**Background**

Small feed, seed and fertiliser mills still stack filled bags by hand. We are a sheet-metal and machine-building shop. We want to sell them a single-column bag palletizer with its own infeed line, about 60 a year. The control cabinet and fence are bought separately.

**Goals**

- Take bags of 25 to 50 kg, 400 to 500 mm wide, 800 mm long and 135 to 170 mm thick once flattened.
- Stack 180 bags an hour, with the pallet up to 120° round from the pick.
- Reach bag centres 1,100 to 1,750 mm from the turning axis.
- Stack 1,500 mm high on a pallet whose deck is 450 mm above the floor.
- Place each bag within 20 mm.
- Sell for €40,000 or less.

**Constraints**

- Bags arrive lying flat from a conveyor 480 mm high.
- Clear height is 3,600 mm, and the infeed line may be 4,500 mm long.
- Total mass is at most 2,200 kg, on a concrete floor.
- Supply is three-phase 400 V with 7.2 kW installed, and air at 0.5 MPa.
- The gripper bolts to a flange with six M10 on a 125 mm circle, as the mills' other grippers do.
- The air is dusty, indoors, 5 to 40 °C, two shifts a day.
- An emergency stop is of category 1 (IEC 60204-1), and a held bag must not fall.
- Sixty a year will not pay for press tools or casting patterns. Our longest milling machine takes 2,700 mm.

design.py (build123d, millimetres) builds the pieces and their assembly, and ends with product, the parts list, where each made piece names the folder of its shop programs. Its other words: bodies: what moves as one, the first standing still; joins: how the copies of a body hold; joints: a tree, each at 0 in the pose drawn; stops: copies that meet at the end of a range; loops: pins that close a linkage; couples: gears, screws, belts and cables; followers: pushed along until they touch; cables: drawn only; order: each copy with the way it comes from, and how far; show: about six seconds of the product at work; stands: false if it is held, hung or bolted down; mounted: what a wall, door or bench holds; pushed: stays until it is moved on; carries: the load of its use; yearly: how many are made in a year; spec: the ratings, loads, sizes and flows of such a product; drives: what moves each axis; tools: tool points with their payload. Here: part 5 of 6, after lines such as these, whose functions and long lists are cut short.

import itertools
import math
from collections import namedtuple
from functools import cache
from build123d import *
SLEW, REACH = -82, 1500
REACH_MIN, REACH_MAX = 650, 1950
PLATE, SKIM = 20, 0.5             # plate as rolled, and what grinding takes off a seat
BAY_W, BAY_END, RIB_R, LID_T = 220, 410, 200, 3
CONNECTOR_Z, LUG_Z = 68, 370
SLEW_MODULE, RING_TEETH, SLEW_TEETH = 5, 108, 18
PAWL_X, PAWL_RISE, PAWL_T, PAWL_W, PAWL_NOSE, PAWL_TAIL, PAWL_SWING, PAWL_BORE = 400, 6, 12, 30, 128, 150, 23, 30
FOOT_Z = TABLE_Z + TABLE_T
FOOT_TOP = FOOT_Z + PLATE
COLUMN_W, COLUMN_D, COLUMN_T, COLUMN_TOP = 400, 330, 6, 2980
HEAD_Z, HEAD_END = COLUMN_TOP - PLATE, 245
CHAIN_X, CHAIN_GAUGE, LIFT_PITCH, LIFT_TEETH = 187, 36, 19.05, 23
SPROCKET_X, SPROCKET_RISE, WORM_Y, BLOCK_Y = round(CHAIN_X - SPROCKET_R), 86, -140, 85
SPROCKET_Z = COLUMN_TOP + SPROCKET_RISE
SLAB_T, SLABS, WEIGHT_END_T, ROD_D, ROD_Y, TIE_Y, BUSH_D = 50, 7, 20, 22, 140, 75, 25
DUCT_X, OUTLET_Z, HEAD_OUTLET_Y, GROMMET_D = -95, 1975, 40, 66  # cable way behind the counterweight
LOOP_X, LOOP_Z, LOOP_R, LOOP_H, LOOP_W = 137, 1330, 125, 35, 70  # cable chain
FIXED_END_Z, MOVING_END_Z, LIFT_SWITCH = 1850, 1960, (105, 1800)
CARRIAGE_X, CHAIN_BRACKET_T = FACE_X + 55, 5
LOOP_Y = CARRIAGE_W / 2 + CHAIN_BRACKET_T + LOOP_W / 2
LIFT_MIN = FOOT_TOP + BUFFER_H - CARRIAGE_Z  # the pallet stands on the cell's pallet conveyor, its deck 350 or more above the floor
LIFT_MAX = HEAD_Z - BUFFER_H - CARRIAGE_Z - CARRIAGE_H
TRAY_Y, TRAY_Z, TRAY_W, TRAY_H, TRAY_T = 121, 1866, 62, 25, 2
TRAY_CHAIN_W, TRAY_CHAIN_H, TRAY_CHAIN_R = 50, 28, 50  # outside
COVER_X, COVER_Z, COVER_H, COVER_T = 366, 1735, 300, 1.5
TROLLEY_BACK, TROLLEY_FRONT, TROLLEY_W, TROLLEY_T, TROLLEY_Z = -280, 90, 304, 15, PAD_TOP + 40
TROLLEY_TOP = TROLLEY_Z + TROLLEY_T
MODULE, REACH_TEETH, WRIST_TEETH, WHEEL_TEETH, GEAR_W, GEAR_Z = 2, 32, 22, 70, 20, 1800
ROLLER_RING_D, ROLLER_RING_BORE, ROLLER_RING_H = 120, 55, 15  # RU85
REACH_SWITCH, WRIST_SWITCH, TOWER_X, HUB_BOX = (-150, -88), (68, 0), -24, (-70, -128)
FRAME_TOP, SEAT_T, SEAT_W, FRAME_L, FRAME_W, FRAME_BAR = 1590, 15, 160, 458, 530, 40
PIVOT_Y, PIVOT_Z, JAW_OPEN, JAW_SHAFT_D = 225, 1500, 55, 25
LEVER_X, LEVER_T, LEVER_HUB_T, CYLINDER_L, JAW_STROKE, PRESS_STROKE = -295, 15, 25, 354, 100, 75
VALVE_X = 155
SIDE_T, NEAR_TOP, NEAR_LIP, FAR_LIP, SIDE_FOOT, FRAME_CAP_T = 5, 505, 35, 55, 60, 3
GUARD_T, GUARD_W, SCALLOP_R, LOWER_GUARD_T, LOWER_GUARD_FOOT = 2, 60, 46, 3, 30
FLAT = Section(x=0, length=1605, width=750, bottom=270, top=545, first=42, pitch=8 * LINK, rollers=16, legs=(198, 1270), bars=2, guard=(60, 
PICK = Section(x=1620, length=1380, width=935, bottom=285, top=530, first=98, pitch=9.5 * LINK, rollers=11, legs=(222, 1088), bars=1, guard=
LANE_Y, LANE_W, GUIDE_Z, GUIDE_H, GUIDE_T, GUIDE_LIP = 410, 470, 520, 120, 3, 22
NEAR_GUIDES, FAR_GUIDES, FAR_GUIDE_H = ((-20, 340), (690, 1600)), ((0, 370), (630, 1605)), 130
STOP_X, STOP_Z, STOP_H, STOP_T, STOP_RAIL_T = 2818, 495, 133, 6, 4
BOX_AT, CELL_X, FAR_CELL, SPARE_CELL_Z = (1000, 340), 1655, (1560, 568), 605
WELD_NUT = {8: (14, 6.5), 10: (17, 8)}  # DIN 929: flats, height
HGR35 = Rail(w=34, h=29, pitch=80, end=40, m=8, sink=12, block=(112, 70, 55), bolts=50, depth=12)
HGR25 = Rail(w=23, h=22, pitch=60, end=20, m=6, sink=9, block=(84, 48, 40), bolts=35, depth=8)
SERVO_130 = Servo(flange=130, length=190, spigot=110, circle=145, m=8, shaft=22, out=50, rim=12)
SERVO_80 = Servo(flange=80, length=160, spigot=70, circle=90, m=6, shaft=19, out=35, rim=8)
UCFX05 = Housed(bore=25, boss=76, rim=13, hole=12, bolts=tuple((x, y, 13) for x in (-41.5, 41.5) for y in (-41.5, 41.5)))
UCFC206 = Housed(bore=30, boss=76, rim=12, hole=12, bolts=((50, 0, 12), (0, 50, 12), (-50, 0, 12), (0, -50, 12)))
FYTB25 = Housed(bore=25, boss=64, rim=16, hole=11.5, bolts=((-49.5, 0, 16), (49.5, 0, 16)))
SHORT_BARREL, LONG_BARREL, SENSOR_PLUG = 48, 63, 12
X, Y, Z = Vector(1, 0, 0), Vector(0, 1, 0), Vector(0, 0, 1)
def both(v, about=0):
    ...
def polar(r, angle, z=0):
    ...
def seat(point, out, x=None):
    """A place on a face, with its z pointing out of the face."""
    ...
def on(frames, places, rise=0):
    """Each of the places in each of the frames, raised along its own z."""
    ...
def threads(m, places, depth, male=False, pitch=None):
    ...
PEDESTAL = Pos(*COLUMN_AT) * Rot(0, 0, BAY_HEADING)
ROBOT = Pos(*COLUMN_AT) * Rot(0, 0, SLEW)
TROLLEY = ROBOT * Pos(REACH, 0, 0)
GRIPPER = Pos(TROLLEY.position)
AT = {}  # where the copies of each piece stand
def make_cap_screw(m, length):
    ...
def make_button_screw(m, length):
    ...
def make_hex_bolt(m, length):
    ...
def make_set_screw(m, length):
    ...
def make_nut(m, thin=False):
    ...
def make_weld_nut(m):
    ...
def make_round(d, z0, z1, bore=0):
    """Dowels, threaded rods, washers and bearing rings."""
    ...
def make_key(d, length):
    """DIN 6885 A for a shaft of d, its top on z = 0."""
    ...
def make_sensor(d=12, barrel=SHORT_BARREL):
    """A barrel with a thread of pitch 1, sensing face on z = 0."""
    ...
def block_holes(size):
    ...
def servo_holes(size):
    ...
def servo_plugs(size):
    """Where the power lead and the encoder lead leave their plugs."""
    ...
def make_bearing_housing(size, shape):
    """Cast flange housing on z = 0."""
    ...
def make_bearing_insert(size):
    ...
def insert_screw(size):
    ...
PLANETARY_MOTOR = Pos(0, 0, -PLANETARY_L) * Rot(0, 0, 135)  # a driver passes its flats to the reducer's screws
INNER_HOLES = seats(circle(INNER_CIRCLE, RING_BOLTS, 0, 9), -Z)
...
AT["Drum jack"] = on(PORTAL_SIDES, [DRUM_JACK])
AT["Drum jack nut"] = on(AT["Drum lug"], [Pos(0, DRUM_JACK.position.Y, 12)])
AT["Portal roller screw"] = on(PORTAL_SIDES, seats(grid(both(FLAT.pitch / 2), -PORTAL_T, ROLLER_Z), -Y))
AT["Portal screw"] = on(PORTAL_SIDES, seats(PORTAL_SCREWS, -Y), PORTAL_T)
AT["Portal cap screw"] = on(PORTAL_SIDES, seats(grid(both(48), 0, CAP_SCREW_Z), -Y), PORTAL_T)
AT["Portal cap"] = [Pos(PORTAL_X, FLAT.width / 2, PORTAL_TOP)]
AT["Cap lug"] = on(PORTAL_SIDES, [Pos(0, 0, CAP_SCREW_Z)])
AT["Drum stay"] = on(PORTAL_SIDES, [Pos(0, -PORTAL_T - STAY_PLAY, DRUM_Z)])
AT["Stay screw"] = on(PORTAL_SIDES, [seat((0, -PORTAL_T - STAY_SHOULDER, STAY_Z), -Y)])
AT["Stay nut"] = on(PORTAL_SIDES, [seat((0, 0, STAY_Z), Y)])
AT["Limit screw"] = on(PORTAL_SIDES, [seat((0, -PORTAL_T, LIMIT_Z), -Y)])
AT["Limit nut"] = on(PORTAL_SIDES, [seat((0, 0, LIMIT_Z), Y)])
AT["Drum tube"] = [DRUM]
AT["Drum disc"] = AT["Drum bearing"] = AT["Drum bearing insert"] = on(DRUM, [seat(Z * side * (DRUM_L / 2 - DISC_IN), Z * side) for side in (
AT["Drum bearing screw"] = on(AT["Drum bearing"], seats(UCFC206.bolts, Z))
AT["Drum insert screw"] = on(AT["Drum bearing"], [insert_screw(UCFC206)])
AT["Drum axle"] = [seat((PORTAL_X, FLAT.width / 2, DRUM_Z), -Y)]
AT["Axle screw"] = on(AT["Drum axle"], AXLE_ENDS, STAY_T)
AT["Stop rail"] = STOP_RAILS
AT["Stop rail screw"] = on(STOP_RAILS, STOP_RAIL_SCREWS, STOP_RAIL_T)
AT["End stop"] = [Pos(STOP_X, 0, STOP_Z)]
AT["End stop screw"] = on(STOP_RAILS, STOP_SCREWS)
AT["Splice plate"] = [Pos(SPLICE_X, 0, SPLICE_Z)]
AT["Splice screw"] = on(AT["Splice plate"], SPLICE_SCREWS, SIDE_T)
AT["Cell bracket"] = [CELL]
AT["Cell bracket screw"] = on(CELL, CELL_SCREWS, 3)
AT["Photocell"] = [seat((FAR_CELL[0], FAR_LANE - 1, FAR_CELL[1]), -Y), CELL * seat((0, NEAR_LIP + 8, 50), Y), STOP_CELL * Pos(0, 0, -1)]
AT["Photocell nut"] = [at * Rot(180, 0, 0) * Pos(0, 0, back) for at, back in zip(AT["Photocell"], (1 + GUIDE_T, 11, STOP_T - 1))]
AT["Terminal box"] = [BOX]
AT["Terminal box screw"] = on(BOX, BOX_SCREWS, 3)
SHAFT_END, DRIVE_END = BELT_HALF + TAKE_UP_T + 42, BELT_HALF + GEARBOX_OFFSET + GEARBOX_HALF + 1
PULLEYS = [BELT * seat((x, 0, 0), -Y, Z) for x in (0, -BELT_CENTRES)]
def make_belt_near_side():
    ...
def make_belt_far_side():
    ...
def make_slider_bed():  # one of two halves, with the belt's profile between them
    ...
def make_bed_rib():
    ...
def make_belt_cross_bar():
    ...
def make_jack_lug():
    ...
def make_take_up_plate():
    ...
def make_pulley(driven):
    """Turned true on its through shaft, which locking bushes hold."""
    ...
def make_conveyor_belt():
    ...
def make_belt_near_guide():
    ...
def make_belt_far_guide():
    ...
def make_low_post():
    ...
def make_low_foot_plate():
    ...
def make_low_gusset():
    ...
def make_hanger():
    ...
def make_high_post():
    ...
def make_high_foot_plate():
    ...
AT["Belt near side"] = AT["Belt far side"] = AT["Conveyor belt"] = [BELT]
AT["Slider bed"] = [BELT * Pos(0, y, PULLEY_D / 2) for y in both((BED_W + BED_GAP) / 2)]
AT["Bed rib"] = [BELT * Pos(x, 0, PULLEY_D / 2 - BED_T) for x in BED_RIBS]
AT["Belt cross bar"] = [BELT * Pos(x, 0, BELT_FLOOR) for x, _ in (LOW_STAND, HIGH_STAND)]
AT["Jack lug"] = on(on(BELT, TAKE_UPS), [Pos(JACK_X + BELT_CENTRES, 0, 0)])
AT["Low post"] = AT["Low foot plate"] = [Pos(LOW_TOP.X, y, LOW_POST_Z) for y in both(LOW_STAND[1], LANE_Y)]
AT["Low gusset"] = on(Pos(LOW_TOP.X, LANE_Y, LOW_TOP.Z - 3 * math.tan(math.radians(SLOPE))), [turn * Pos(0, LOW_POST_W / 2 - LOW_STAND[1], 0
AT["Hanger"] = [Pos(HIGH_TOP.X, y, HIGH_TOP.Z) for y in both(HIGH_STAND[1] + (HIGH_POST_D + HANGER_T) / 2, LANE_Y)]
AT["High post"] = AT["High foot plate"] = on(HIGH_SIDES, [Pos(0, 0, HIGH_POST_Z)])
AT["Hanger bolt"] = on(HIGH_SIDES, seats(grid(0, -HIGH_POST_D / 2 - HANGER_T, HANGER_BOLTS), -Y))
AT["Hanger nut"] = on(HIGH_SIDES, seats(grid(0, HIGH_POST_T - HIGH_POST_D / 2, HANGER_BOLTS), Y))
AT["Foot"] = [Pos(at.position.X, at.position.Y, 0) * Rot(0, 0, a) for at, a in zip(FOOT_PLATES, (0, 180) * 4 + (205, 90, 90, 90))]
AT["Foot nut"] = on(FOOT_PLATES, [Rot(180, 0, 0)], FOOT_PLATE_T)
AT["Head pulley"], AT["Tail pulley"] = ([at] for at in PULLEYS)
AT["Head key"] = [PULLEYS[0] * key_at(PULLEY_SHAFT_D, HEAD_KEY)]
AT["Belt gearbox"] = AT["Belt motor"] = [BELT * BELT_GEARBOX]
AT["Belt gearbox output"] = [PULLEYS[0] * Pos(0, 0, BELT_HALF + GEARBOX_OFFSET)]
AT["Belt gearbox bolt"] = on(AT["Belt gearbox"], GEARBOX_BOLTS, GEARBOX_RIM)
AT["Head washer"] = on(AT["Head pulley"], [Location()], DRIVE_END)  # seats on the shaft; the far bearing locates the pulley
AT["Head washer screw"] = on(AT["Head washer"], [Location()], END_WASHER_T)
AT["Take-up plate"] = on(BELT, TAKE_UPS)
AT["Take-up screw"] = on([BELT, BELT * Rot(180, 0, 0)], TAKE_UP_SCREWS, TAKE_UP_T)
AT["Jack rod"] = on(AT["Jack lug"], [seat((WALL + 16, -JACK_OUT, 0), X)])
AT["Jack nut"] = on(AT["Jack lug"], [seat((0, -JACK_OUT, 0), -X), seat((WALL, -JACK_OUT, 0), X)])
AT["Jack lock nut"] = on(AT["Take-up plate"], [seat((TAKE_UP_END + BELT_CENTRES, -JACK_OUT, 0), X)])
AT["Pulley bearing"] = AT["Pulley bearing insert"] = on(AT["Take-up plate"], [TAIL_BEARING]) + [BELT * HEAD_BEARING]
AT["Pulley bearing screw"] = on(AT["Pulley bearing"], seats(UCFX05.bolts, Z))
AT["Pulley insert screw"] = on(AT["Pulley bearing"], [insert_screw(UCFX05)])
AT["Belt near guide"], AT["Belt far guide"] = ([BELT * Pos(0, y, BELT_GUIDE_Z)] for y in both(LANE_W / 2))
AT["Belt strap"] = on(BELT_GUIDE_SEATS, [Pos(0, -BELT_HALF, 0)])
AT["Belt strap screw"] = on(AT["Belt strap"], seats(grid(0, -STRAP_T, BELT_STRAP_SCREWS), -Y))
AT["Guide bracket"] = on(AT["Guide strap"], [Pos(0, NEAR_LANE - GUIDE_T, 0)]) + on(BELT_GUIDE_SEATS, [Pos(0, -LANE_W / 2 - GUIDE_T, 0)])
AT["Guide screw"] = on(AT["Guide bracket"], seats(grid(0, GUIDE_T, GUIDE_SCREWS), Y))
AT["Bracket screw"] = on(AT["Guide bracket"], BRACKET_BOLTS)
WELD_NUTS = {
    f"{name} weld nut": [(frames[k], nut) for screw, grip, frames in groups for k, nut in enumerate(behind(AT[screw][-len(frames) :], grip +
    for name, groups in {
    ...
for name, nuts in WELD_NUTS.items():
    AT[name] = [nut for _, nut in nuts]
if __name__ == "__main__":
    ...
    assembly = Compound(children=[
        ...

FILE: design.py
        *[at * make_cell_bracket() for at in AT["Cell bracket"]],  # Cell bracket
        *[at * make_button_screw(5, 8) for at in AT["Cell bracket screw"]],  # Cell bracket screw
        *[at * make_sensor() for at in AT["Photocell"]],  # Photocell
        *[at * make_nut(12, True) for at in AT["Photocell nut"]],  # Photocell nut
        *[at * make_terminal_box() for at in AT["Terminal box"]],  # Terminal box
        *[at * make_button_screw(5, 8) for at in AT["Terminal box screw"]],  # Terminal box screw
        *[at * make_belt_near_side() for at in AT["Belt near side"]],  # Belt near side
        *[at * make_belt_far_side() for at in AT["Belt far side"]],  # Belt far side
        *[at * make_conveyor_belt() for at in AT["Conveyor belt"]],  # Conveyor belt
        *[at * make_slider_bed() for at in AT["Slider bed"]],  # Slider bed
        *[at * make_bed_rib() for at in AT["Bed rib"]],  # Bed rib
        *[at * make_belt_cross_bar() for at in AT["Belt cross bar"]],  # Belt cross bar
        *[at * make_jack_lug() for at in AT["Jack lug"]],  # Jack lug
        *[at * make_low_post() for at in AT["Low post"]],  # Low post
        *[at * make_low_foot_plate() for at in AT["Low foot plate"]],  # Low foot plate
        *[at * make_low_gusset() for at in AT["Low gusset"]],  # Low gusset
        *[at * make_hanger() for at in AT["Hanger"]],  # Hanger
        *[at * make_high_post() for at in AT["High post"]],  # High post
        *[at * make_high_foot_plate() for at in AT["High foot plate"]],  # High foot plate
        *[at * make_cap_screw(10, 25) for at in AT["Hanger bolt"]],  # Hanger bolt
        *[at * make_nut(10) for at in AT["Hanger nut"]],  # Hanger nut
        *[at * make_foot() for at in AT["Foot"]],  # Foot
        *[at * make_nut(16, True) for at in AT["Foot nut"]],  # Foot nut
        *[at * make_pulley(True) for at in AT["Head pulley"]],  # Head pulley
        *[at * make_pulley(False) for at in AT["Tail pulley"]],  # Tail pulley
        *[at * make_key(25, LONG_KEY) for at in AT["Head key"]],  # Head key
        *[at * make_conveyor_gearbox() for at in AT["Belt gearbox"]],  # Belt gearbox
        *[at * make_conveyor_motor() for at in AT["Belt motor"]],  # Belt motor
        *[at * make_worm_wheel(25, 40, 80, GEARBOX_HALF, 11) for at in AT["Belt gearbox output"]],  # Belt gearbox output
        *[at * make_hex_bolt(8, 25) for at in AT["Belt gearbox bolt"]],  # Belt gearbox bolt
        *[at * make_end_washer() for at in AT["Head washer"]],  # Head washer
        *[at * make_cap_screw(10, 25) for at in AT["Head washer screw"]],  # Head washer screw
        *[at * make_take_up_plate() for at in AT["Take-up plate"]],  # Take-up plate
        *[at * make_cap_screw(8, 25) for at in AT["Take-up screw"]],  # Take-up screw
        *[at * make_round(10, -140, 0) for at in AT["Jack rod"]],  # Jack rod
        *[at * make_nut(10) for at in AT["Jack nut"]],  # Jack nut
        *[at * make_nut(10, True) for at in AT["Jack lock nut"]],  # Jack lock nut
        *[at * make_bearing_housing(UCFX05, "square") for at in AT["Pulley bearing"]],  # Pulley bearing
        *[at * make_bearing_insert(UCFX05) for at in AT["Pulley bearing insert"]],  # Pulley bearing insert
        *[at * make_cap_screw(10, 25) for at in AT["Pulley bearing screw"]],  # Pulley bearing screw
        *[at * make_set_screw(6, 8) for at in AT["Pulley insert screw"]],  # Pulley insert screw
        *[at * make_belt_near_guide() for at in AT["Belt near guide"]],  # Belt near guide
        *[at * make_belt_far_guide() for at in AT["Belt far guide"]],  # Belt far guide
        *[at * make_belt_strap() for at in AT["Belt strap"]],  # Belt strap
        *[at * make_cap_screw(8, 20) for at in AT["Belt strap screw"]],  # Belt strap screw
        *[at * make_guide_bracket() for at in AT["Guide bracket"]],  # Guide bracket
        *[at * make_button_screw(8, 12) for at in AT["Guide screw"]],  # Guide screw
        *[at * make_cap_screw(8, 16) for at in AT["Bracket screw"]],  # Bracket screw
        *[at * make_weld_nut(8) for at in AT["Frame weld nut"]],  # Frame weld nut
        *[at * make_weld_nut(10) for at in AT["Bearing weld nut"]],  # Bearing weld nut
    ])

# ---------------------------------------------------------------- pieces
S235, S355, DC01, C45, ALLOY = "mild steel S235", "structural steel S355", "steel DC01", "steel C45", "alloy steel 42CrMo4"
ALUMINIUM, WEAR_STEEL = "aluminium 6061-T6", "wear steel 450 HB"
PALE, ORANGE, BLACK = "#d8d4c0 paint", "#e8961e paint", "#141414 paint"
ZINC, BRIGHT, OILED, ANODISED, RUBBER, PLASTIC, ROLLER_FINISH = "zinc steel", "steel", "blackened steel", "aluminium", "black rubber", "black plastic", "zinc steel"
SLEWING_RING = "four-point ball slewing ring, sealed, 108 outer teeth of module 5"
BIG_SERVO = "AC servo motor 400 V 2 kW 3000 rpm 6.4 N m, with 24 V brake and absolute encoder"
SMALL_SERVO = "AC servo motor 400 V 750 W 3000 rpm 2.4 N m, with 24 V brake and absolute encoder"
PLANETARY, LIFT_WORM = "planetary reducer size 142, 40:1", "worm reducer size 75, 25:1"
REACH_REDUCER, WRIST_REDUCER = "right-angle planetary reducer size 80, 10:1", "right-angle planetary reducer size 80, 25:1"
JAW_CYLINDER = "pneumatic cylinder ISO 15552, 63 x 100, with rear eye, rod clevis, flow valves and reed switch"
PRESS_CYLINDER = "guided pneumatic cylinder 25 x 75"
ROLLER_GEARMOTOR, BELT_GEARMOTOR = "worm gear motor size 50, 400 V 0.55 kW, 15:1", "worm gear motor size 50, 400 V 0.55 kW, 30:1"
FLAT_ROLLER, PICK_ROLLER = (f"conveyor roller 76 x {s.width - 2 * SIDE_T} on ball bearings, with steel double sprocket 08B" for s in (FLAT, PICK))
BARREL = threads(12, [Location()], SHORT_BARREL, True, 1)
LIMIT_SWITCH = "inductive safety switch M{}x1, range {}, 24 V, two OSSD outputs, with plug"
DAMPER = "TPE profile damper 43 x 38, stroke 18, 112 J, with steel cap and M8 stud"
PULLEY = "conveyor {} pulley 133 x 710 with K10 groove, turned true on a through shaft of 25"


def made(material, finish, *names, folder=None):
    return {n: {"folder": folder or n.lower().replace(" ", "_").replace("-", "_"), "material": material, "finish": finish} for n in names}


def standard(size, *names):
    return {n: {"bought": size, "finish": BRIGHT if size.startswith(("BEARING", "ISO2338")) else OILED} for n in names}


def bought(name, finish, grams, tapped=None, material="steel"):
    return {"bought": name, "finish": finish, "material": material, "grams": grams, **({"threads": tapped} if tapped else {})}


def motor_threads(size, motor):
    return threads(size.m, on(motor * Rot(180, 0, 0), servo_holes(size)), 2.5 * size.m)


PIECES = {
    **made(S235, BLACK, "Floor plate", "Pedestal shell", "Pedestal rib", "Bay cheek", "Deck", "Lifting lug", "Front lid", "Rear lid", "Bay cover", "Turntable",
        "Service hatch", "Stop shelf", "Stop cheek", "Weight end", "Weight slab", "Drum stay"),
    **made(S355, BLACK, "Pawl post"),
    **made(ALLOY, OILED, "Slew pinion", "Reach pinion", "Wrist pinion", "Wrist gear"),
    **made(WEAR_STEEL, OILED, "Slew pawl"),
    **made(S235, PALE, "Column foot", "Column shell", "Column face", "Top bar", "Chain pad", "Cable bridge", "Hatch", "Head plate", "Bearing block", "Carriage",
        "Chain bracket", "Arm root", "Arm beam", "Left pad", "Right pad", "Arm gusset", "Stop plate", "Arm end", "Cable tray", "Press plate", "Flattener near frame",
        "Flattener far frame", "Flattener cross bar", "Pick-up near frame", "Pick-up far frame", "Pick-up cross bar", "Leg plate", "Leg post", "Leg foot plate",
        "Guide strap", "Portal upright", "Portal cap", "Cap lug", "Drum tube", "Drum disc", "Stop rail", "Splice plate", "Cell bracket", "Belt near side",
        "Belt far side", "Slider bed", "Belt cross bar", "Jack lug", "Low post", "Low foot plate", "Hanger", "High post", "High foot plate", "Take-up plate",
        "Belt strap", "Guide bracket", "Flattener far cap", "Flattener near cap", "Pick-up far cap", "Flattener lower guard", "Pick-up lower guard", "Upright foot",
        "Drum lug", "Bed rib", "Low gusset"),
    **made(ALLOY, BRIGHT, "Lift shaft"),
    **made(S235, OILED, "Lift washer", "Drive washer", "Head washer", "Pawl washer", folder="end_washer"),
    **made(C45, BRIGHT, "Guide rod", "Jaw shaft", "Pivot sleeve", "Drive shaft", "Drum axle"),
    **made(S235, ZINC, "Anchor block", "Wrist dog", "Chain tower", "Pinion washer", "Spindle cap", "Press bridge"),
    **made(DC01, ORANGE, "Cover roof", "Cover side", "Flattener guard", "Pick-up guard"),
    **made(ALUMINIUM, ANODISED, "Trolley plate", "Gripper seat", "Frame bar", "Gripper end", "Swing arm", "Finger bar"),
    **made(S355, OILED, "Spindle", "Tool flange", "Finger"),
    **made(S355, PALE, "Jaw lever"),
    **made(S235, ORANGE, "Short near guide", "Long near guide", "Short far guide", "Long far guide", "End stop", "Belt near guide", "Belt far guide"),
    "Slew reducer": bought(PLANETARY, "#2a5d8f paint", 13000, motor_threads(SERVO_130, PLANETARY_MOTOR)),
    "Slew output": bought(PLANETARY, BRIGHT, 4500),
    "Slew input": bought(PLANETARY, BRIGHT, 400),
    "Slew motor": bought(BIG_SERVO, BLACK, 7400),
    "Lift motor": bought(BIG_SERVO, BLACK, 7400),
    "Slew rotor": bought(BIG_SERVO, BRIGHT, 2600),
    "Lift rotor": bought(BIG_SERVO, BRIGHT, 2600),
    "Slewing inner ring": bought(SLEWING_RING, BRIGHT, 26000, threads(12, INNER_HOLES, 30)),
    "Slewing outer ring": bought(SLEWING_RING, BRIGHT, 46000),
    "Slew buffer": bought("TPE profile damper 90 x 80, stroke 38, 934 J, with steel cap and M16 stud", RUBBER, 550, threads(16, [Location()], 20, True), "TPE"),
    "Diamond pin": bought("diamond locating pin, head 10 x 15, shank 14 p6 x 15, hardened", BRIGHT, 24),
    "Slew switch": bought(LIMIT_SWITCH.format(12, 4), "nickel", 25, BARREL),
    "Lift switch": bought(LIMIT_SWITCH.format(18, 8), "nickel", 55, threads(18, [Location()], SHORT_BARREL, True, 1)),
    "Lift switch nut": bought("sensor lock nut M18x1", "nickel", 7, threads(18, [Rot(180, 0, 0)], 4, pitch=1)),
    "Trolley switch": bought(LIMIT_SWITCH.format(12, 4), "nickel", 30, threads(12, [Location()], LONG_BARREL, True, 1)),
    "Base connector": bought("modular heavy-duty connector socket, 400 V 16 A power, signal and air modules", "grey paint", 600),
    "Lift rail": bought("linear guide rail HGR35, 2320 long", BRIGHT, 14600),
    "Wall grommet": bought("push-in cable bushing 66 x 6", RUBBER, 12, material="rubber"),
    "Foot grommet": bought("push-in cable bushing 66 x 20", RUBBER, 22, material="rubber"),
    "Head grommet": bought("push-in cable bushing 66 x 20", RUBBER, 22, material="rubber"),

    **{f"{name} buffer": bought(DAMPER, RUBBER, 60, threads(8, [Location()], 10, True), "TPE") for name in ("Lower", "Upper", "Weight", "Reach")},
    "Lift gearbox": bought(LIFT_WORM, BLACK, 5600, threads(10, WORM_FEET, 22) + motor_threads(SERVO_130, WORM_MOTOR)),
    "Lift gearbox cover": bought(LIFT_WORM, ANODISED, 100),
    "Lift output": bought(LIFT_WORM, "bronze", 2300),
    "Lift input": bought(LIFT_WORM, BRIGHT, 900),
    "Lift sprocket": bought("double sprocket for two 12B-1 chains, 23 teeth, bore 30", OILED, 3100, threads(8, [SPROCKET_SET_SCREW], 12)),
    "Shaft bearing outer": bought("oval flange bearing FYTB 25", PALE, 430),
    "Shaft bearing inner": bought("oval flange bearing FYTB 25", BRIGHT, 250, threads(6, [insert_screw(FYTB25)], 8)),
    "Lift key": bought("parallel key DIN 6885 A 8x7x60", BRIGHT, 25),
    "Drive key": bought("parallel key DIN 6885 A 8x7x60", BRIGHT, 25),
    "Head key": bought("parallel key DIN 6885 A 8x7x60", BRIGHT, 25),
    "Weight bush": bought("wrapped plain bush ISO 3547 22x25x20, PTFE lined", BRIGHT, 17),
    "Weight anchor": bought("chain anchor bolt M12 x 65 for 12B-1", OILED, 110, threads(12, [Location()], WEIGHT_STUD, True)),
    "Lift block": bought("linear guide block HGH35, sealed", BRIGHT, 1450, threads(8, block_holes(HGR35), HGR35.depth)),
    "Carriage anchor": bought("chain anchor bolt M12 x 100 for 12B-1", OILED, 135, threads(12, [Location()], CARRIAGE_STUD, True)),
    "Moving chain end": bought("end bracket for cable chain 25 x 57", PLASTIC, 55, material="PA6"),
    "Fixed chain end": bought("end bracket for cable chain 25 x 57", PLASTIC, 55, material="PA6"),
    "Cable chain": bought("cable chain 25 x 57, radius 125", PLASTIC, 1700, material="PA6"),
    "Reach rail": bought("linear guide rail HGR25, 1720 long", BRIGHT, 5500),
    "Rack": bought("rack module 2, 24 x 24, drilled", OILED, 5700),
    "Tray chain end": bought("end bracket for cable chain 22 x 38", PLASTIC, 20, material="PA6"),
    "Tower chain end": bought("end bracket for cable chain 22 x 38", PLASTIC, 20, material="PA6"),
    "Tray chain": bought("cable chain 22 x 38, 28 x 50 outside, radius 50", PLASTIC, 650, material="PA6"),
    "Reach block": bought("linear guide block HGH25, sealed", BRIGHT, 510, threads(6, block_holes(HGR25), HGR25.depth)),
    "Reach reducer": bought(REACH_REDUCER, ANODISED, 3000, threads(6, ANGLE_HOLES, 14) + motor_threads(SERVO_80, ANGLE_MOTOR)),
    "Reach output": bought(REACH_REDUCER, BRIGHT, 950, threads(6, [ANGLE_END], 16)),
    "Reach input": bought(REACH_REDUCER, BRIGHT, 250),
    "Reach motor": bought(SMALL_SERVO, BLACK, 2800),
    "Wrist motor": bought(SMALL_SERVO, BLACK, 2800),
    "Reach rotor": bought(SMALL_SERVO, BRIGHT, 700),
    "Wrist rotor": bought(SMALL_SERVO, BRIGHT, 700),
    "Wrist reducer": bought(WRIST_REDUCER, ANODISED, 3000, threads(6, ANGLE_HOLES, 14) + motor_threads(SERVO_80, ANGLE_MOTOR)),
    "Wrist output": bought(WRIST_REDUCER, BRIGHT, 950, threads(6, [ANGLE_END], 16)),
    "Wrist input": bought(WRIST_REDUCER, BRIGHT, 250),
    "Wrist outer ring": bought("crossed roller bearing RU85, sealed", BRIGHT, 620),
    "Wrist inner ring": bought("crossed roller bearing RU85, sealed", BRIGHT, 380, threads(5, on(Pos(0, 0, ROLLER_RING_H), RING_INNER_HOLES), ROLLER_RING_H)),
    "Sensor box": bought("sensor distribution box, four M12 sockets, 24 V", "yellow plastic", 120, material="PA6"),
    "Press cylinder": bought(PRESS_CYLINDER, ANODISED, 1150, threads(6, PRESS_TOP_HOLES, 15)),
    "Press rod": bought(PRESS_CYLINDER, BRIGHT, 750, threads(6, PRESS_FOOT_HOLES, 10)),
    "Valve terminal": bought("valve terminal, three 5/2 double solenoid valves 24 V 2 W, non-return inlet, two inputs", PLASTIC, 900),
    "Swing arm key": bought("parallel key DIN 6885 A 8x7x20", BRIGHT, 8),
    "Lever key": bought("parallel key DIN 6885 A 8x7x20", BRIGHT, 8),
    "Jaw bearing": bought("oval flange bearing FYTB 25", PALE, 430),
    "Jaw bearing insert": bought("oval flange bearing FYTB 25", BRIGHT, 250, threads(6, [insert_screw(FYTB25)], 8)),
    "Jaw cylinder": bought(JAW_CYLINDER, "dark grey paint", 2300),
    "Jaw rod": bought(JAW_CYLINDER, BRIGHT, 1050),
    "Clevis pin": bought("shoulder screw ISO 7379 16 x 32, M12", OILED, 100, threads(12, [Pos(0, 0, -CLEVIS_W)], 18, True)),
    "Stay screw": bought("shoulder screw ISO 7379 10 x 10, M8", OILED, 20, threads(8, [Pos(0, 0, -STAY_SHOULDER)], 12, True)),
    "Flattener roller": bought(FLAT_ROLLER, ROLLER_FINISH, 3700),
    "Flattener roller head": bought(FLAT_ROLLER, OILED, 600),
    "Flattener roller shaft": bought(FLAT_ROLLER, ZINC, 1850, threads(10, roller_ends(FLAT.width), 26)),
    "Flattener chain": bought("roller chain 08B-1, 30 links", OILED, 260),
    "Pick-up roller": bought(PICK_ROLLER, ROLLER_FINISH, 4650),
    "Pick-up roller head": bought(PICK_ROLLER, OILED, 600),
    "Pick-up roller shaft": bought(PICK_ROLLER, ZINC, 2300, threads(10, roller_ends(PICK.width), 26)),
    "Pick-up chain": bought("roller chain 08B-1, 33 links", OILED, 290),
    "Roller gearbox": bought(ROLLER_GEARMOTOR, "#4a4c48 paint", 3300),
    "Roller motor": bought(ROLLER_GEARMOTOR, "#b9b8b0 paint", 8200),
    "Roller gearbox output": bought(ROLLER_GEARMOTOR, BRIGHT, 900),
    "Sprocket key": bought("parallel key DIN 6885 A 6x6x20", BRIGHT, 5),
    "Drive sprocket": bought("sprocket 08B-1, 14 teeth, bore 20", OILED, 300, threads(6, [DRIVE_SET_SCREW], 7)),
    "Drive chain": bought("roller chain 08B-1, 32 links", OILED, 280),
    "Drum bearing": bought("round flange bearing UCFC206", BLACK, 1000),
    "Drum bearing insert": bought("round flange bearing UCFC206", BRIGHT, 250, threads(6, [insert_screw(UCFC206)], 8)),
    "Photocell": bought("diffuse photoelectric sensor M12x1, 24 V PNP, with plug", "black plastic", 20, BARREL),
    "Terminal box": bought("terminal box IP65 with glands, 400 V 16 A terminals and earth bar", "grey paint", 1100),
    "Conveyor belt": bought("PVC conveyor belt 700 x 3 with a K10 tracking profile, spliced endless", "#1b2c20 rubber", 5300, material="rubber"),
    "Head pulley": bought(PULLEY.format("lagged drive"), ZINC, 16500, threads(10, [Pos(0, 0, DRIVE_END)], 24)),
    "Tail pulley": bought(PULLEY.format("tail"), ZINC, 16000),
    "Foot": bought("levelling foot M16 with anchor lug", BLACK, 700, threads(16, [Pos(0, 0, 120)], 88, True)),
    "Belt gearbox": bought(BELT_GEARMOTOR, "#4a4c48 paint", 3300),
    "Belt motor": bought(BELT_GEARMOTOR, "#b9b8b0 paint", 8200),
    "Belt gearbox output": bought(BELT_GEARMOTOR, BRIGHT, 900),
    "Pulley bearing": bought("square flange bearing UCFX05", BLACK, 800),
    "Pulley bearing insert": bought("square flange bearing UCFX05", BRIGHT, 250, threads(6, [insert_screw(UCFX05)], 8)),
    "Frame weld nut": bought("weld nut DIN 929 M8", BRIGHT, 6, threads(8, [Rot(180, 0, 0)], WELD_NUT[8][1])),
    "Bearing weld nut": bought("weld nut DIN 929 M10", BRIGHT, 10, threads(10, [Rot(180, 0, 0)], WELD_NUT[10][1])),
    **standard("GLAND M16", "Shell gland"),
    **standard("ISO2338 6x20", "Gear dowel"),
    **standard("ISO2338 8x24", "Flange dowel"),
    **standard("ISO2338 10x30", "Foot dowel", "Root dowel"),
    **standard("ISO4017 M8x25", "Roller gearbox bolt", "Belt gearbox bolt"),
    **standard("ISO4017 M10x30", "Flange bolt"),
    **standard("ISO4017 M12x80", "Drum jack"),
    **standard("ISO4026 M6x6", "Reach pinion screw", "Wrist pinion screw"),
    **standard("ISO4026 M6x8", "Jaw insert screw", "Drive sprocket screw", "Drum insert screw", "Pulley insert screw", "Shaft insert screw"),
    **standard("ISO4026 M8x12", "Slew pinion screw", "Lift sprocket screw"),
    **standard("ISO4032 M8", "Stay nut", "Swing arm nut"),
    **standard("ISO4032 M10", "Hanger nut", "Jack nut", "Lever nut"),
    **standard("ISO4032 M12", "Anchor nut", "Limit nut"),
    **standard("ISO4035 M10", "Jack lock nut"),
    **standard("ISO4035 M12", "Weight anchor nut", "Anchor lock nut", "Drum jack nut"),
    **standard("ISO4035 M12x1", "Slew switch nut", "Trolley switch nut", "Photocell nut"),
    **standard("ISO4035 M16", "Foot nut"),
    **standard("ISO4762 M5x6", "Arm earth screw"),
    **standard("ISO4762 M5x10", "Moving end screw"),
    **standard("ISO4762 M5x12", "Fixed end screw"),
    **standard("ISO4762 M5x16", "Connector screw", "Sensor box screw"),
    **standard("ISO4762 M5x20", "Wrist bearing screw"),
    **standard("ISO4762 M6x10", "Base earth screw"),
    **standard("ISO4762 M6x16", "Trolley screw", "Reach reducer screw", "Wrist reducer screw", "Pinion end screw"),
    **standard("ISO4762 M6x20", "Reach rail screw", "Reach motor screw", "Wrist motor screw", "Valve screw", "Spindle screw", "Press cylinder screw"),
    **standard("ISO4762 M6x25", "Rack screw"),
    **standard("ISO4762 M8x12", "Portal cap screw"),
    **standard("ISO4762 M8x16", "Chain bracket screw", "Portal screw", "Bracket screw"),
    **standard("ISO4762 M8x20", "Carriage screw", "Leg screw", "Guide strap screw", "Splice screw", "Belt strap screw", "Bridge screw"),
    **standard("ISO4762 M8x25", "Take-up screw"),
    **standard("ISO4762 M8x30", "Slew motor screw", "Lift rail screw", "Lift motor screw", "Seat screw", "Gripper end screw"),
    **standard("ISO4762 M8x35", "Head screw"),
    **standard("ISO4762 M8x60", "Swing arm screw"),
    **standard("ISO4762 M10x25", "Lift washer screw", "Drive washer screw", "Drum bearing screw", "Hanger bolt", "Head washer screw", "Pulley bearing screw", "Pawl screw"),
    **standard("ISO4762 M10x30", "Jaw bearing screw"),
    **standard("ISO4762 M10x35", "Gearbox foot screw", "Block foot screw"),
    **standard("ISO4762 M10x40", "Slew reducer screw"),
    **standard("ISO4762 M10x55", "Shaft bearing screw"),
    **standard("ISO4762 M10x65", "Lever screw"),
    **standard("ISO4762 M10x90", "Pivot screw"),
    **standard("ISO4762 M12x16", "Limit screw"),
    **standard("ISO4762 M12x30", "Anchor block screw", "Axle screw"),
    **standard("ISO4762 M12x35", "Root screw"),
    **standard("ISO4762 M12x40", "Foot screw"),
    **standard("ISO4762 M12x50", "Inner ring screw"),
    **standard("ISO4762 M12x80", "Turntable screw"),
    **standard("ISO4762 M20x75", "Slew dog"),
    **standard("ISO7089 M5", "Arm earth washer"),
    **standard("ISO7089 M6", "Base earth washer"),
    **standard("ISO7089 M10", "Pivot washer"),
    **standard("ISO7380 M5x8", "Guard screw", "Cell bracket screw", "Terminal box screw"),
    **standard("ISO7380 M5x10", "Far guide screw", "Lower guard screw"),
    **standard("ISO7380 M5x12", "Lid screw", "Bay screw", "Tray screw", "Tray end screw", "Stop rail screw"),
    **standard("ISO7380 M5x16", "Tower end screw"),
    **standard("ISO7380 M6x8", "Cover screw"),
    **standard("ISO7380 M6x10", "Hatch screw", "End stop screw"),
    **standard("ISO7380 M6x12", "Tower screw", "Press plate screw", "Service screw"),
    **standard("ISO7380 M6x30", "Finger screw"),
    **standard("ISO7380 M8x8", "Beam plug"),
    **standard("ISO7380 M8x12", "Guide screw"),
    **standard("ISO7380 M10x25", "Flattener far screw", "Flattener near screw", "Pick-up far screw", "Pick-up near screw", "Portal roller screw"),
    **standard("ISO7040 M5", "Connector nut", "Tray end nut", "Tower end nut"),
    **standard("ISO7040 M10", "Shaft bearing nut"),
    **standard("ISO7040 M12", "Clevis nut"),
    **standard("ISO7040 M16", "Tie nut"),
    **standard("ISO10642 M5x12", "Wrist dog screw"),
    **standard("ROD M10x140", "Jack rod"),
    **standard("ROD M16x430", "Tie rod"),
}
for name, d, holes, depth in (
    ("Stop shelf", 12, [Pos(SLEW_SWITCH)], PLATE),
    ("Chain bracket", 18, [MOVING_END.inverse() * seat((LIFT_SWITCH[0], LOOP_Y - LOOP_W / 2, LIFT_SWITCH[1]), Y)], CHAIN_BRACKET_T),
    ("Trolley plate", 12, [Pos(*at, TROLLEY_T) for at in (REACH_SWITCH, WRIST_SWITCH)], TROLLEY_T),
    ("Long far guide", 12, [seat((FAR_CELL[0] - FAR_GUIDES[1][0], 0, FAR_CELL[1] - FLAT.top - GUARD_T), -Y)], GUIDE_T),
    ("Cell bracket", 12, [seat((0, NEAR_LIP, 50), Y)], 3),
    ("End stop", 12, [Pos(-STOP_X, 0, -STOP_Z) * STOP_CELL], STOP_T),
):
    PIECES[name]["threads"] = threads(d, holes, depth, pitch=1)  # the sensors screw in and are locked by a nut
PIECES["Weight end"]["threads"] = threads(12, on(Pos(0, 0, WEIGHT_END_T), WEIGHT_ANCHORS), WEIGHT_END_T)


# ---------------------------------------------------------------- bodies and joins
def copies(names, share=0, of=1):
    """The copies of these pieces, or one of several equal shares of each."""
    return [f"{n}-{k + 1}" for n in names.split(", ") for k in range(len(AT[n])) if k * of // len(AT[n]) == share]


def place(copy):
    name, number = copy.rsplit("-", 1)
    return AT[name][int(number) - 1]


def point(frame, p=(0, 0, 0)):
    return [round(v, 3) + 0.0 for v in (frame * Pos(*p)).position]


def way(frame, v):
    return [round(c, 6) + 0.0 for c in (frame * Pos(*v)).position - frame.position]


def joined(kind, names, others):
    """Each copy of the pieces with its own copy of the other piece."""
    lists = [(copies(n), copies(o)) for n in names.split(", ") for o in others.split(", ")]
    return [[a[k], b[k * len(b) // len(a)], kind] for a, b in lists for k in range(len(a))]


WORLD, HANDS = Location(), ("far", "near")
ROLLERS = {name: [f"{name.lower()} roller {k + 1}" for k in range(section.rollers)] for name, section in SECTIONS.items()}
BODIES = {
    "base": copies("Floor plate"),
    "slew pinion": copies("Slew output, Slew pinion, Slew pinion screw"),
    "slew rotor": copies("Slew rotor, Slew input"),
    "slew pawl": copies("Slew pawl"),
    "column": copies(
        "Slewing outer ring, Turntable, Slew dog, Turntable screw, Foot dowel, Column foot, Column shell, Column face, Top bar, Chain pad, Foot screw, Lift rail, "
        "Foot grommet, Cable bridge, Hatch, Hatch screw, Diamond pin, Weight buffer, Shaft bearing screw, Shaft bearing nut, "
        "Lift rail screw, Wall grommet, Lower buffer, Head plate, Upper buffer, Head grommet, Head screw, Lift gearbox, Lift gearbox cover, Lift motor, "
        "Lift motor screw, Bearing block, Shaft bearing outer, Gearbox foot screw, Block foot screw, Guide rod, Fixed chain end, Fixed end screw"),
    "lift sprocket": copies("Lift output, Lift shaft, Lift sprocket, Lift key, Lift sprocket screw, Lift washer, Lift washer screw, Shaft bearing inner, Shaft insert screw"),
    "lift rotor": copies("Lift rotor, Lift input"),
    "counterweight": copies("Weight end, Weight slab, Weight bush, Tie rod, Tie nut, Weight anchor, Weight anchor nut"),
    "chain bend": copies("Cable chain"),
    "arm": copies(
        "Lift block, Carriage, Carriage screw, Anchor block, Anchor block screw, Carriage anchor, Anchor lock nut, Anchor nut, Root dowel, Chain bracket, "
        "Chain bracket screw, Moving chain end, Moving end screw, Lift switch, Lift switch nut, Arm root, Root screw, Arm beam, Left pad, Right pad, Arm gusset, "
        "Stop plate, Arm end, Reach buffer, Reach rail, Reach rail screw, Rack, Rack screw, Cable tray, Tray screw, Tray chain end, Tray end screw, "
        "Cover roof, Cover side, Cover screw, Beam plug, Tray end nut, Arm earth washer, Arm earth screw"),
    "tray bend": copies("Tray chain"),
    "trolley": copies(
        "Reach block, Trolley plate, Trolley screw, Reach reducer, Reach reducer screw, Reach motor, Reach motor screw, Wrist reducer, Wrist reducer screw, "
        "Wrist motor, Wrist motor screw, Wrist outer ring, Wrist bearing screw, Trolley switch, Trolley switch nut, Chain tower, Tower screw, Tower chain end, "
        "Tower end screw, Tower end nut, Sensor box, Sensor box screw"),
    "reach pinion": copies("Reach output, Reach pinion, Reach pinion screw") + copies("Pinion washer, Pinion end screw", 0, 2),
    "reach rotor": copies("Reach rotor, Reach input"),
    "wrist pinion": copies("Wrist output, Wrist pinion, Wrist pinion screw") + copies("Pinion washer, Pinion end screw", 1, 2),
    "wrist rotor": copies("Wrist rotor, Wrist input"),

    "gripper": copies(
        "Wrist inner ring, Spindle screw, Wrist gear, Wrist dog, Spindle, Tool flange, Gripper seat, Flange dowel, Flange bolt, Frame bar, Seat screw, Gripper end, "
        "Gripper end screw, Press bridge, Bridge screw, Press cylinder, Press cylinder screw, Valve terminal, Valve screw, Jaw bearing, Jaw bearing screw, "
        "Pivot sleeve, Pivot washer, Pivot screw, Wrist dog screw, Spindle cap, Gear dowel"),
    "press": copies("Press rod, Press plate, Press plate screw"),
    "drum float": copies("Drum axle, Drum bearing insert, Drum insert screw, Drum stay, Axle screw"),
    "drum": copies("Drum tube, Drum disc, Drum bearing, Drum bearing screw"),
    "head pulley": copies("Head pulley, Head key, Belt gearbox output, Head washer, Head washer screw") + copies("Pulley bearing insert, Pulley insert screw", 2, 3),
    "tail pulley": copies("Tail pulley") + [c for k in (0, 1) for c in copies("Pulley bearing insert, Pulley insert screw", k, 3)],
}
for k, hand in enumerate(HANDS):
    BODIES[f"{hand} jaw"] = copies("Jaw shaft, Swing arm key, Lever key, Swing arm, Swing arm screw, Swing arm nut, Finger bar, Finger, Finger screw, Jaw lever, Lever screw, Lever nut", k, 2)
    BODIES[f"{hand} jaw"] += [c for n in (1 - k, 2 + k) for c in copies("Jaw bearing insert, Jaw insert screw", n, 4)]
    BODIES[f"{hand} cylinder"] = copies("Jaw cylinder", k, 2)
    BODIES[f"{hand} rod"] = copies("Jaw rod, Clevis pin, Clevis nut", k, 2)
for k, (name, rollers) in enumerate(ROLLERS.items()):
    BODIES[f"{name.lower()} drive"] = copies("Roller gearbox output, Drive shaft, Drive key, Sprocket key, Drive washer, Drive washer screw, Drive sprocket, Drive sprocket screw", k, 2)
    BODIES.update({roller: copies(f"{name} roller, {name} roller head", n, len(rollers)) for n, roller in enumerate(rollers)})

CROSS_BARS = copies("Flattener cross bar, Pick-up cross bar")
JOINS = [
    *joined("weld", "Pedestal shell", "Floor plate"),
    *joined("weld", "Pedestal rib, Bay cheek", "Floor plate, Deck"),
    *joined("weld", "Lifting lug, Bay cheek, Pedestal rib, Deck, Stop shelf", "Pedestal shell"),
    *joined("weld", "Stop cheek, Pawl post", "Stop shelf"),
    *joined("weld", "Column shell, Column face", "Column foot"),
    *joined("weld", "Column face, Top bar, Chain pad, Cable bridge", "Column shell"),
    *joined("weld", "Arm beam, Arm gusset", "Arm root"),
    *joined("weld", "Arm gusset", "Arm beam"),
    *joined("weld", "Arm beam", "Arm end"),
    *[[plate, beam, "weld"] for plate in copies("Stop plate") for beam in copies("Arm beam")],
    ["Right pad-1", "Arm beam-1", "weld"],
    ["Left pad-1", "Arm beam-2", "weld"],
    ["Arm gusset-1", "Right pad-1", "weld"],
    ["Arm gusset-2", "Left pad-1", "weld"],
    *joined("weld", "Cover side", "Cover roof"),
    *joined("weld", "Spindle", "Tool flange"),
    *joined("weld", "Leg plate, Leg foot plate", "Leg post"),
    *[[bar, post, "weld"] for k, bar in enumerate(CROSS_BARS) for post in copies("Leg post", k, 4)],
    *[pair for frame in ("Flattener far", "Flattener near", "Pick-up far") for pair in joined("weld", f"{frame} cap", f"{frame} frame")],
    *joined("weld", "Upright foot, Drum lug", "Portal upright"),
    *joined("weld", "Cap lug", "Portal cap"),
    *joined("weld", "Drum disc", "Drum tube"),
    *joined("weld", "Bed rib, Belt cross bar", "Belt near side, Belt far side"),
    *[[bed, rib, "weld"] for bed in copies("Slider bed") for rib in copies("Bed rib")],
    *[[copy, side, "weld"] for name in ("Slider bed", "Jack lug") for copy, side in zip(copies(name), copies("Belt near side, Belt far side"))],
    *[[leg, bar, "weld"] for name, bar in zip(("Low post", "Hanger"), copies("Belt cross bar")) for leg in copies(name)],
    *joined("weld", "Low foot plate, Low gusset", "Low post"),
    *[[gusset, "Belt cross bar-1", "weld"] for gusset in copies("Low gusset")],
    *joined("weld", "High foot plate", "High post"),
    *[[copy, f"{frame}-1", "weld"] for name, nuts in WELD_NUTS.items() for copy, (frame, _) in zip(copies(name), nuts)],
    *joined("press", "Foot dowel, Diamond pin", "Turntable"),
    *joined("press", "Root dowel", "Carriage"),
    *joined("press", "Flange dowel", "Gripper seat"),
    *joined("press", "Weight bush", "Weight end"),
    *joined("press", "Gear dowel", "Spindle"),
    *joined("clamp", "Swing arm, Jaw lever", "Jaw shaft"),
    *joined("snap", "Foot grommet", "Column foot"),
    *joined("snap", "Wall grommet", "Column shell"),
    *joined("snap", "Head grommet", "Head plate"),
]


# ---------------------------------------------------------------- joints and drives
def joint(name, kind, carrier, frame, axis=Z, limits=None, moves=None):
    return {"name": name, "type": kind, "on": carrier, "moves": moves or name, "at": point(frame), "axis": way(frame, axis), **({"range": list(limits)} if limits else {})}


def couple(follows, drive, ratio, between=None, **how):
    return {"follows": follows, "drive": drive, **({"ratio": ratio} if ratio else {}), **({"between": between} if between else {}), **how}


def drive(name, by, rated, peak, speed, brake=False):
    return {"joint": name, "by": by, "rated": rated, "peak": peak, "speed": speed, "brake": brake}


REACH_RANGE = (REACH_MIN - REACH, REACH_MAX - REACH)
JOINTS = [
    joint("slew", "hinge", "base", place("Slewing outer ring-1"), Z, (-180, 180), "column"),
    joint("lift", "slide", "column", place("Lift block-1"), X, (LIFT_MIN, LIFT_MAX), "arm") | {"after": {"slew": 90}},  # the full stroke is used over the pallet
    joint("reach", "slide", "arm", place("Reach block-1"), X, REACH_RANGE, "trolley") | {"after": {"far jaw": JAW_OPEN, "near jaw": JAW_OPEN}},  # near the column the jaws are shut
    joint("wrist", "hinge", "trolley", place("Wrist inner ring-1"), Z, (-180, 180), "gripper"),
    joint("press", "slide", "gripper", place("Press rod-1"), -Z, (0, PRESS_STROKE)),
    joint("slew pinion", "hinge", "base", place("Slew output-1")),
    joint("slew rotor", "hinge", "base", place("Slew rotor-1")),
    joint("slew pawl", "hinge", "base", place("Slew pawl-1"), Z, both(PAWL_SWING)),
    joint("lift sprocket", "hinge", "column", LIFT_AXIS, -Z),
    joint("lift rotor", "hinge", "column", place("Lift rotor-1")),
    joint("counterweight", "slide", "column", WEIGHT, Z, (-LIFT_MAX, -LIFT_MIN)),
    joint("chain bend", "slide", "column", place("Cable chain-1") * Pos(-LOOP_R, 0, 0), -Z, (-LIFT_MAX / 2, -LIFT_MIN / 2)) | {"slack": True},
    joint("tray bend", "slide", "arm", place("Tray chain-1") * Pos(TRAY_CHAIN_R, 0, 0), -Z, [end / 2 for end in REACH_RANGE]) | {"slack": True},
    joint("reach pinion", "hinge", "trolley", place("Reach output-1")),
    joint("reach rotor", "hinge", "trolley", place("Reach rotor-1")),
    joint("wrist pinion", "hinge", "trolley", place("Wrist output-1")),
    joint("wrist rotor", "hinge", "trolley", place("Wrist rotor-1")),
    joint("head pulley", "hinge", "base", PULLEYS[0], -Z),
    joint("tail pulley", "hinge", "base", PULLEYS[1], -Z),
    joint("drum float", "slide", "base", place("Drum stay-1"), Z, (0, DRUM_RISE)) | {"holds_by": "load"},
    joint("drum", "hinge", "drum float", DRUM),
]
COUPLES = [
    couple("slew pinion", "slew", -RING_TEETH / SLEW_TEETH, copies("Slew pinion, Slewing outer ring")),
    couple("slew rotor", "slew pinion", 40, copies("Slew input, Slew output"), unit=True),
    couple("lift sprocket", "lift", 360 / (LIFT_TEETH * LIFT_PITCH), cable=True),
    couple("lift rotor", "lift sprocket", 25, copies("Lift input, Lift output"), unit=True),
    couple("counterweight", "lift", -1, cable=True),
    couple("chain bend", "lift", -0.5, cable=True),
    couple("tray bend", "reach", 0.5, cable=True),
    couple("reach pinion", "reach", math.degrees(2 / (MODULE * REACH_TEETH)), copies("Reach pinion, Rack")),
    couple("reach rotor", "reach pinion", 10, copies("Reach input, Reach output"), unit=True),
    couple("wrist pinion", "wrist", -WHEEL_TEETH / WRIST_TEETH, copies("Wrist pinion, Wrist gear")),
    couple("wrist rotor", "wrist pinion", 25, copies("Wrist input, Wrist output"), unit=True),
    couple("tail pulley", "head pulley", None, copies("Tail pulley, Head pulley"), belt="Conveyor belt-1"),
]
STOPS = [
    {"joint": "lift", "at": LIFT_MIN, "between": ["Carriage-1", "Lower buffer-1"]},
    {"joint": "lift", "at": LIFT_MAX, "between": ["Carriage-1", "Upper buffer-1"]},
    *[{"joint": "reach", "at": at, "between": ["Trolley plate-1", buffer]} for at, buffer in zip(REACH_RANGE, copies("Reach buffer"))],
    *[{"joint": "press", "at": at, "between": copies("Press rod, Press cylinder")} for at in (0, PRESS_STROKE)],
    *[{"joint": "slew pawl", "at": at, "between": ["Slew pawl-1", buffer]} for at, buffer in zip(both(PAWL_SWING), copies("Slew buffer"))],
    {"joint": "drum float", "at": 0, "between": ["Drum axle-1", "Drum jack-1"]},
    {"joint": "drum float", "at": DRUM_RISE, "between": ["Drum stay-1", "Limit screw-1"]},
]
DRIVES = [
    drive("slew", copies("Slew motor, Slew rotor"), 1375, 3600, 65, True),  # 6.4 N m x 240 x 0.9; 785 kg m2 and the rotor at 1.5 rad/s2 take 1,310
    drive("lift", copies("Lift motor, Lift rotor"), 1830, 3650, 800, True),  # 6.4 N m x 25 x 0.8 on 70 mm, peak limited by the reducer; the counterweight leaves 105 kg with a bag
    drive("reach", copies("Reach motor, Reach rotor"), 690, 2000, 1000, True),  # 2.4 N m x 10 x 0.93 on 32 mm
    drive("wrist", copies("Wrist motor, Wrist rotor"), 110, 300, 180, True),  # limited by the spur pair; 10 kg m2 to full speed in 0.4 s takes 86
    drive("press", copies("Press cylinder, Press rod"), 245, 295, 300),  # 0.5 and 0.6 MPa
    drive("head pulley", copies("Belt motor, Belt gearbox output"), 80, 150, 280),
]
LOOPS = []
for k, hand in enumerate(HANDS):
    cylinder = AT["Jaw cylinder"][k]
    JOINTS += [
        joint(f"{hand} jaw", "hinge", "gripper", JAWS[k], -X, (0, JAW_OPEN)),
        joint(f"{hand} cylinder", "hinge", "gripper", cylinder, Z, (-1, 3)),
        joint(f"{hand} rod", "slide", f"{hand} cylinder", cylinder, X, (0, JAW_STROKE)),
    ]
    LOOPS.append({"between": [f"{hand} rod", f"{hand} jaw"], "at": point(cylinder, X * CYLINDER_L), "axis": way(cylinder, Z)})
    STOPS += [{"joint": f"{hand} rod", "at": at, "between": copies("Jaw rod, Jaw cylinder", k, 2)} for at in (0, JAW_STROKE)]
    DRIVES.append(drive(f"{hand} jaw", copies("Jaw cylinder, Jaw rod", k, 2), 148, 178, 140))
for k, (name, rollers) in enumerate(ROLLERS.items()):
    wheels, chains = copies("Drive sprocket", k, 2) + copies(f"{name} roller head"), copies("Drive chain", k, 2) + copies(f"{name} chain")
    train = [f"{name.lower()} drive", *rollers]
    JOINTS += [joint(body, "hinge", "base", place(wheel)) for body, wheel in zip(train, wheels)]
    COUPLES += [couple(train[n + 1], train[n], None, [wheels[n + 1], wheels[n]], belt=chain) for n, chain in enumerate(chains)]
    DRIVES.append(drive(train[0], copies("Roller motor, Roller gearbox output", k, 2), 45, 85, 560))


# ---------------------------------------------------------------- cables
def via(body, frame, *marks):
    """Points of a cable on one body: (point, heading) in the frame."""
    return [[body, point(frame, p), way(frame, Vector(heading).normalized())] for p, heading in marks]


def cable(d, *runs, finish=RUBBER):
    return {"d": d, "finish": finish, "through": [mark for run in runs for mark in run]}


def lane(k):
    """Across and up in a bundle of rows of four, with the earth lead beside them."""
    return (21, 0) if k == EARTH_LANE else (9.4 * (k % 4 - 1.5), 10 * (k // 4 - 0.5))


def into_bay(y, z):
    return via("base", PEDESTAL, ((BAY_END - 7, y, CONNECTOR_Z + z), -X), ((RIB_R, y, CONNECTOR_Z + z), -X))


def up_column(k, top):
    """From the connector round a slack loop and through the slewing ring, free to twist over the 1.6 m to the first cable bridge, and up behind the counterweight."""
    a, b = lane(k)
    loop = via("base", PEDESTAL, *[(polar(125 - a, angle, z + b), polar(1, angle - 90, 0.15)) for angle, z in ((-90, 75), (-170, 100), (-250, 130))], ((b, a, 330), Z))
    column = via("column", ROBOT, ((DUCT_X + a, b, FOOT_Z - 20), Z), ((DUCT_X + a, b, FOOT_TOP + 60), Z), ((DUCT_X + a, 80 + b, top), Z))
    return into_bay(a, b - 5) + loop + column


def round_bend(a, b):
    r = LOOP_R + b
    return (
        via("chain bend", ROBOT * Pos(LOOP_X, LOOP_Y + a, LOOP_Z), ((-r, 0, 0), -Z), ((0, 0, -r), X), ((r, 0, 0), Z), ((r, 0, LOOP_LEGS[1]), Z))
        + via("arm", ROBOT, ((LOOP_X + r, LOOP_Y + a, MOVING_END_Z), Z))
    )


def to_carriage(k):
    a, b = lane(k)
    x, y = LOOP_X - LOOP_R - b, LOOP_Y + a
    outlet = via("column", ROBOT, ((DUCT_X + a, COLUMN_W / 2 - 20, OUTLET_Z + b), Y), ((DUCT_X + a, COLUMN_W / 2 + 5, OUTLET_Z + b), Y), ((DUCT_X + 52, y, OUTLET_Z - b), X))
    return up_column(k, OUTLET_Z - 110) + outlet + via("column", ROBOT, ((x, y, FIXED_END_Z + CHAIN_END_H + 15), -Z), ((x, y, FIXED_END_Z), -Z)) + round_bend(a, b)


def along_tray(a, b):
    """The arm's cable chain, from its fixed end to the tower."""
    r, bend = TRAY_CHAIN_R - b, ROBOT * Pos(TRAY_BEND + Y * a)
    return (
        via("arm", ROBOT, ((TRAY_END_X + 20, TRAY_Y + a, TRAY_BEND.Z - r), X)) + via("tray bend", bend, ((0, 0, -r), X), ((r, 0, 0), Z), ((0, 0, r), -X))
        + via("trolley", TROLLEY, ((TOWER_X + 20, TRAY_Y + a, TRAY_BEND.Z + r), -X))
    )


def to_trolley(k):
    a, b = lane(k)
    x, top = LOOP_X + LOOP_R + b, MOVING_END_Z + CHAIN_END_H
    arm = via("arm", ROBOT, ((x, LOOP_Y + a, top), Z), ((x, 185, top + 55 + a), -Y), ((x + 8, TRAY_Y - a, top - 15), -Z), ((COVER_X + 30, TRAY_Y - a, TRAY_BEND.Z - TRAY_CHAIN_R + b), X))
    return to_carriage(k) + arm + along_tray(-a, b) + via("trolley", TROLLEY, ((TOWER_X - 24, TRAY_Y - a, TRAY_BEND.Z + TRAY_CHAIN_R - b), -X))


def plug(body, motor, size, k):
    return via(body, place(motor), (servo_plugs(size)[k], -Z))


def sensor_plug(body, copy, barrel=SHORT_BARREL):
    return via(body, place(copy), ((0, 0, -barrel - SENSOR_PLUG), Z))


def gland(k):
    return via("base", BOX, ((BOX_GLANDS[k], 78, 35), -Y), ((BOX_GLANDS[k], 72, 35), -Y))


def under_line(k, x, heading):
    """Along the far frame into a gland of the terminal box."""
    return via("base", WORLD, ((x, FLAT.width + 35, 220 - 10 * k), heading), ((BOX_AT[0] + BOX_GLANDS[k] - 50 * heading.X, FLAT.width + 35, 220 - 10 * k), heading)) + gland(k)


def from_motor(copy):
    return via("base", place(copy), (MOTOR_GLAND, Y))


def from_valve(k):
    return via("gripper", place("Valve terminal-1"), (((-44, -28, -8, 8, 28, 44)[k], 38, 19), Y))


def down_spindle(k, side, outlet):
    """From lane k of the trolley's chain through the wrist, where it twists, to an inlet of the valve terminal."""
    trolley = via("trolley", TROLLEY, ((-85 - 5 * side, 85, 2016), -Y), ((-30, 25 - 6 * side, 2010), (1, -1, -0.5)), ((0, -4.5 * side, 1940), -Z))
    x, z = -4.5 * side, FRAME_TOP - 19
    gripper = via("gripper", GRIPPER, ((x, 0, GEAR_Z), -Z), ((x, 0, FRAME_TOP + 8), -Z), ((8 - 5 * side, -34, z), (0.5, -1, 0)), ((120, -80 - 8 * side, z + 4), (1, -0.6, 0.3)), ((VALVE_X + outlet.X, -150, FRAME_TOP + 45), -Y))
    return to_trolley(k) + trolley + gripper + via("gripper", place("Valve terminal-1"), (outlet, -Y))


BRAKED, POWER, SIGNAL, SENSOR, TUBE, EARTH, EARTH_LANE = 11, 9, 7, 5, 6, 4, 8
AIR, GREEN = "#d9d6c8 plastic", "#8fb030 plastic"
SOCKETS = [Vector(HUB_BOX) + (x, 0, TROLLEY_TOP + 30) for x in (-27, -9, 9, 27)]
CABLES = []

for k, d in enumerate((BRAKED, SIGNAL)):
    slew_plug = (PEDESTAL.inverse() * place("Slew motor-1") * Pos(servo_plugs(SERVO_130)[k])).position
    CABLES += [
        cable(d, into_bay(35 + 15 * k, 0), via("base", PEDESTAL, ((150, slew_plug.Y, 140), Z), (slew_plug + (-45, 0, 50), X)), plug("base", "Slew motor-1", SERVO_130, k)),
        cable(d, up_column(9 + k, HEAD_Z - 400), via("column", ROBOT, ((DUCT_X + 16 * k - 8, HEAD_OUTLET_Y, HEAD_Z - 30), Z), ((DUCT_X + 16 * k - 8, HEAD_OUTLET_Y, COLUMN_TOP + 30), Z),
                                                     ((SPROCKET_X - 156 - 14 * k, 20 - 12 * k, SPROCKET_Z + WORM_CENTRES + 22 * (2 * k - 1)), X), ((SPROCKET_X - 111 - 14 * k, -22 - 6 * k, SPROCKET_Z + WORM_CENTRES + 26 * (2 * k - 1)), -Y)),
              plug("column", "Lift motor-1", SERVO_130, k)),
        cable((POWER, SIGNAL)[k], to_trolley(2 + k), via("trolley", TROLLEY, ((-170, 78 - 24 * k, 2000), (-3, -1, 0))), plug("trolley", "Reach motor-1", SERVO_80, k)),
        cable((POWER, SIGNAL)[k], to_trolley(6 + k), via("trolley", TROLLEY, ((-135 + 12 * k, 25 - 12 * k, 2014), (-1, -2, 0))), plug("trolley", "Wrist motor-1", SERVO_80, k)),
    ]
CABLES += [
    cable(SENSOR, into_bay(-45, 12), via("base", PEDESTAL, ((60, -165, 150), (-1, -0.5, 1))), via("base", place("Shell gland-1"), ((0, 0, -50), Z), ((0, 0, 30), Z)),
          via("base", place("Slew switch-1"), ((0, 0, -85), Z)), sensor_plug("base", "Slew switch-1")),
    cable(SENSOR, to_carriage(4), via("arm", ROBOT, ((LOOP_X + LOOP_R + 5, LOOP_Y - 14, MOVING_END_Z + CHAIN_END_H), Z), ((225, LOOP_Y + 20, MOVING_END_Z + 85), -X), ((150, 310, 1900), -Z),
                                      ((LIFT_SWITCH[0] + 5, 305, LIFT_SWITCH[1] + 25), -Z)), sensor_plug("arm", "Lift switch-1")),
    cable(SIGNAL, to_trolley(1), via("trolley", TROLLEY, ((-90, 95, 2003), -Y), ((-30, -60, 2003), -Y), (SOCKETS[3] + Z * 60, -Z), (SOCKETS[3], -Z))),
    *[cable(SENSOR, via("trolley", TROLLEY, (SOCKETS[2 * k], Z), ((SOCKETS[2 * k] + (*at, 0)) / 2 + Z * 1015, Vector(at) - Vector(HUB_BOX))), sensor_plug("trolley", f"Trolley switch-{k + 1}", LONG_BARREL))
      for k, at in enumerate((REACH_SWITCH, WRIST_SWITCH))],
    cable(TUBE, down_spindle(5, -1, VALVE_PLUG)),
    cable(8, down_spindle(0, 1, VALVE_INLET), finish=AIR),
    cable(EARTH, via("base", PEDESTAL, ((BAY_END - 7, 60, CONNECTOR_Z + 14), -X), (EARTH_STUD.position + (45, -12, 5), (-2, 1, 0)), (EARTH_STUD.position + (6, -2.5, 0), -X)), finish=GREEN),
    cable(EARTH, to_carriage(EARTH_LANE), via("arm", ROBOT * MOVING_END, ((0, LOOP_W / 2 + 21, CHAIN_END_H), Z), ((-28, 45, CHAIN_END_H + 30), -X), ((-52, 22, CHAIN_END_H - 10), -Z),
                                              (ARM_EARTH.position + (0, 2.5, 5), -Z)), finish=GREEN),
]
for hand, cylinder, socket, bow in zip(HANDS, AT["Jaw cylinder"], VALVE_INPUTS, (((60, -165, 1646), -X), ((215, 90, 1655), (1, 1, 0)))):
    CABLES.append(cable(3, via("gripper", place("Valve terminal-1"), (socket, Y)), via("gripper", GRIPPER, bow), via(f"{hand} cylinder", cylinder, (REED + (-55, 10, 0), (1, -0.15, 0)), (REED, X))))
FAR_TUBES = [[], [((-105, 40, 1640), Y), ((-130, 270, 1656), (-1, 1, 0)), ((-215, 170, 1650), -Y)]]
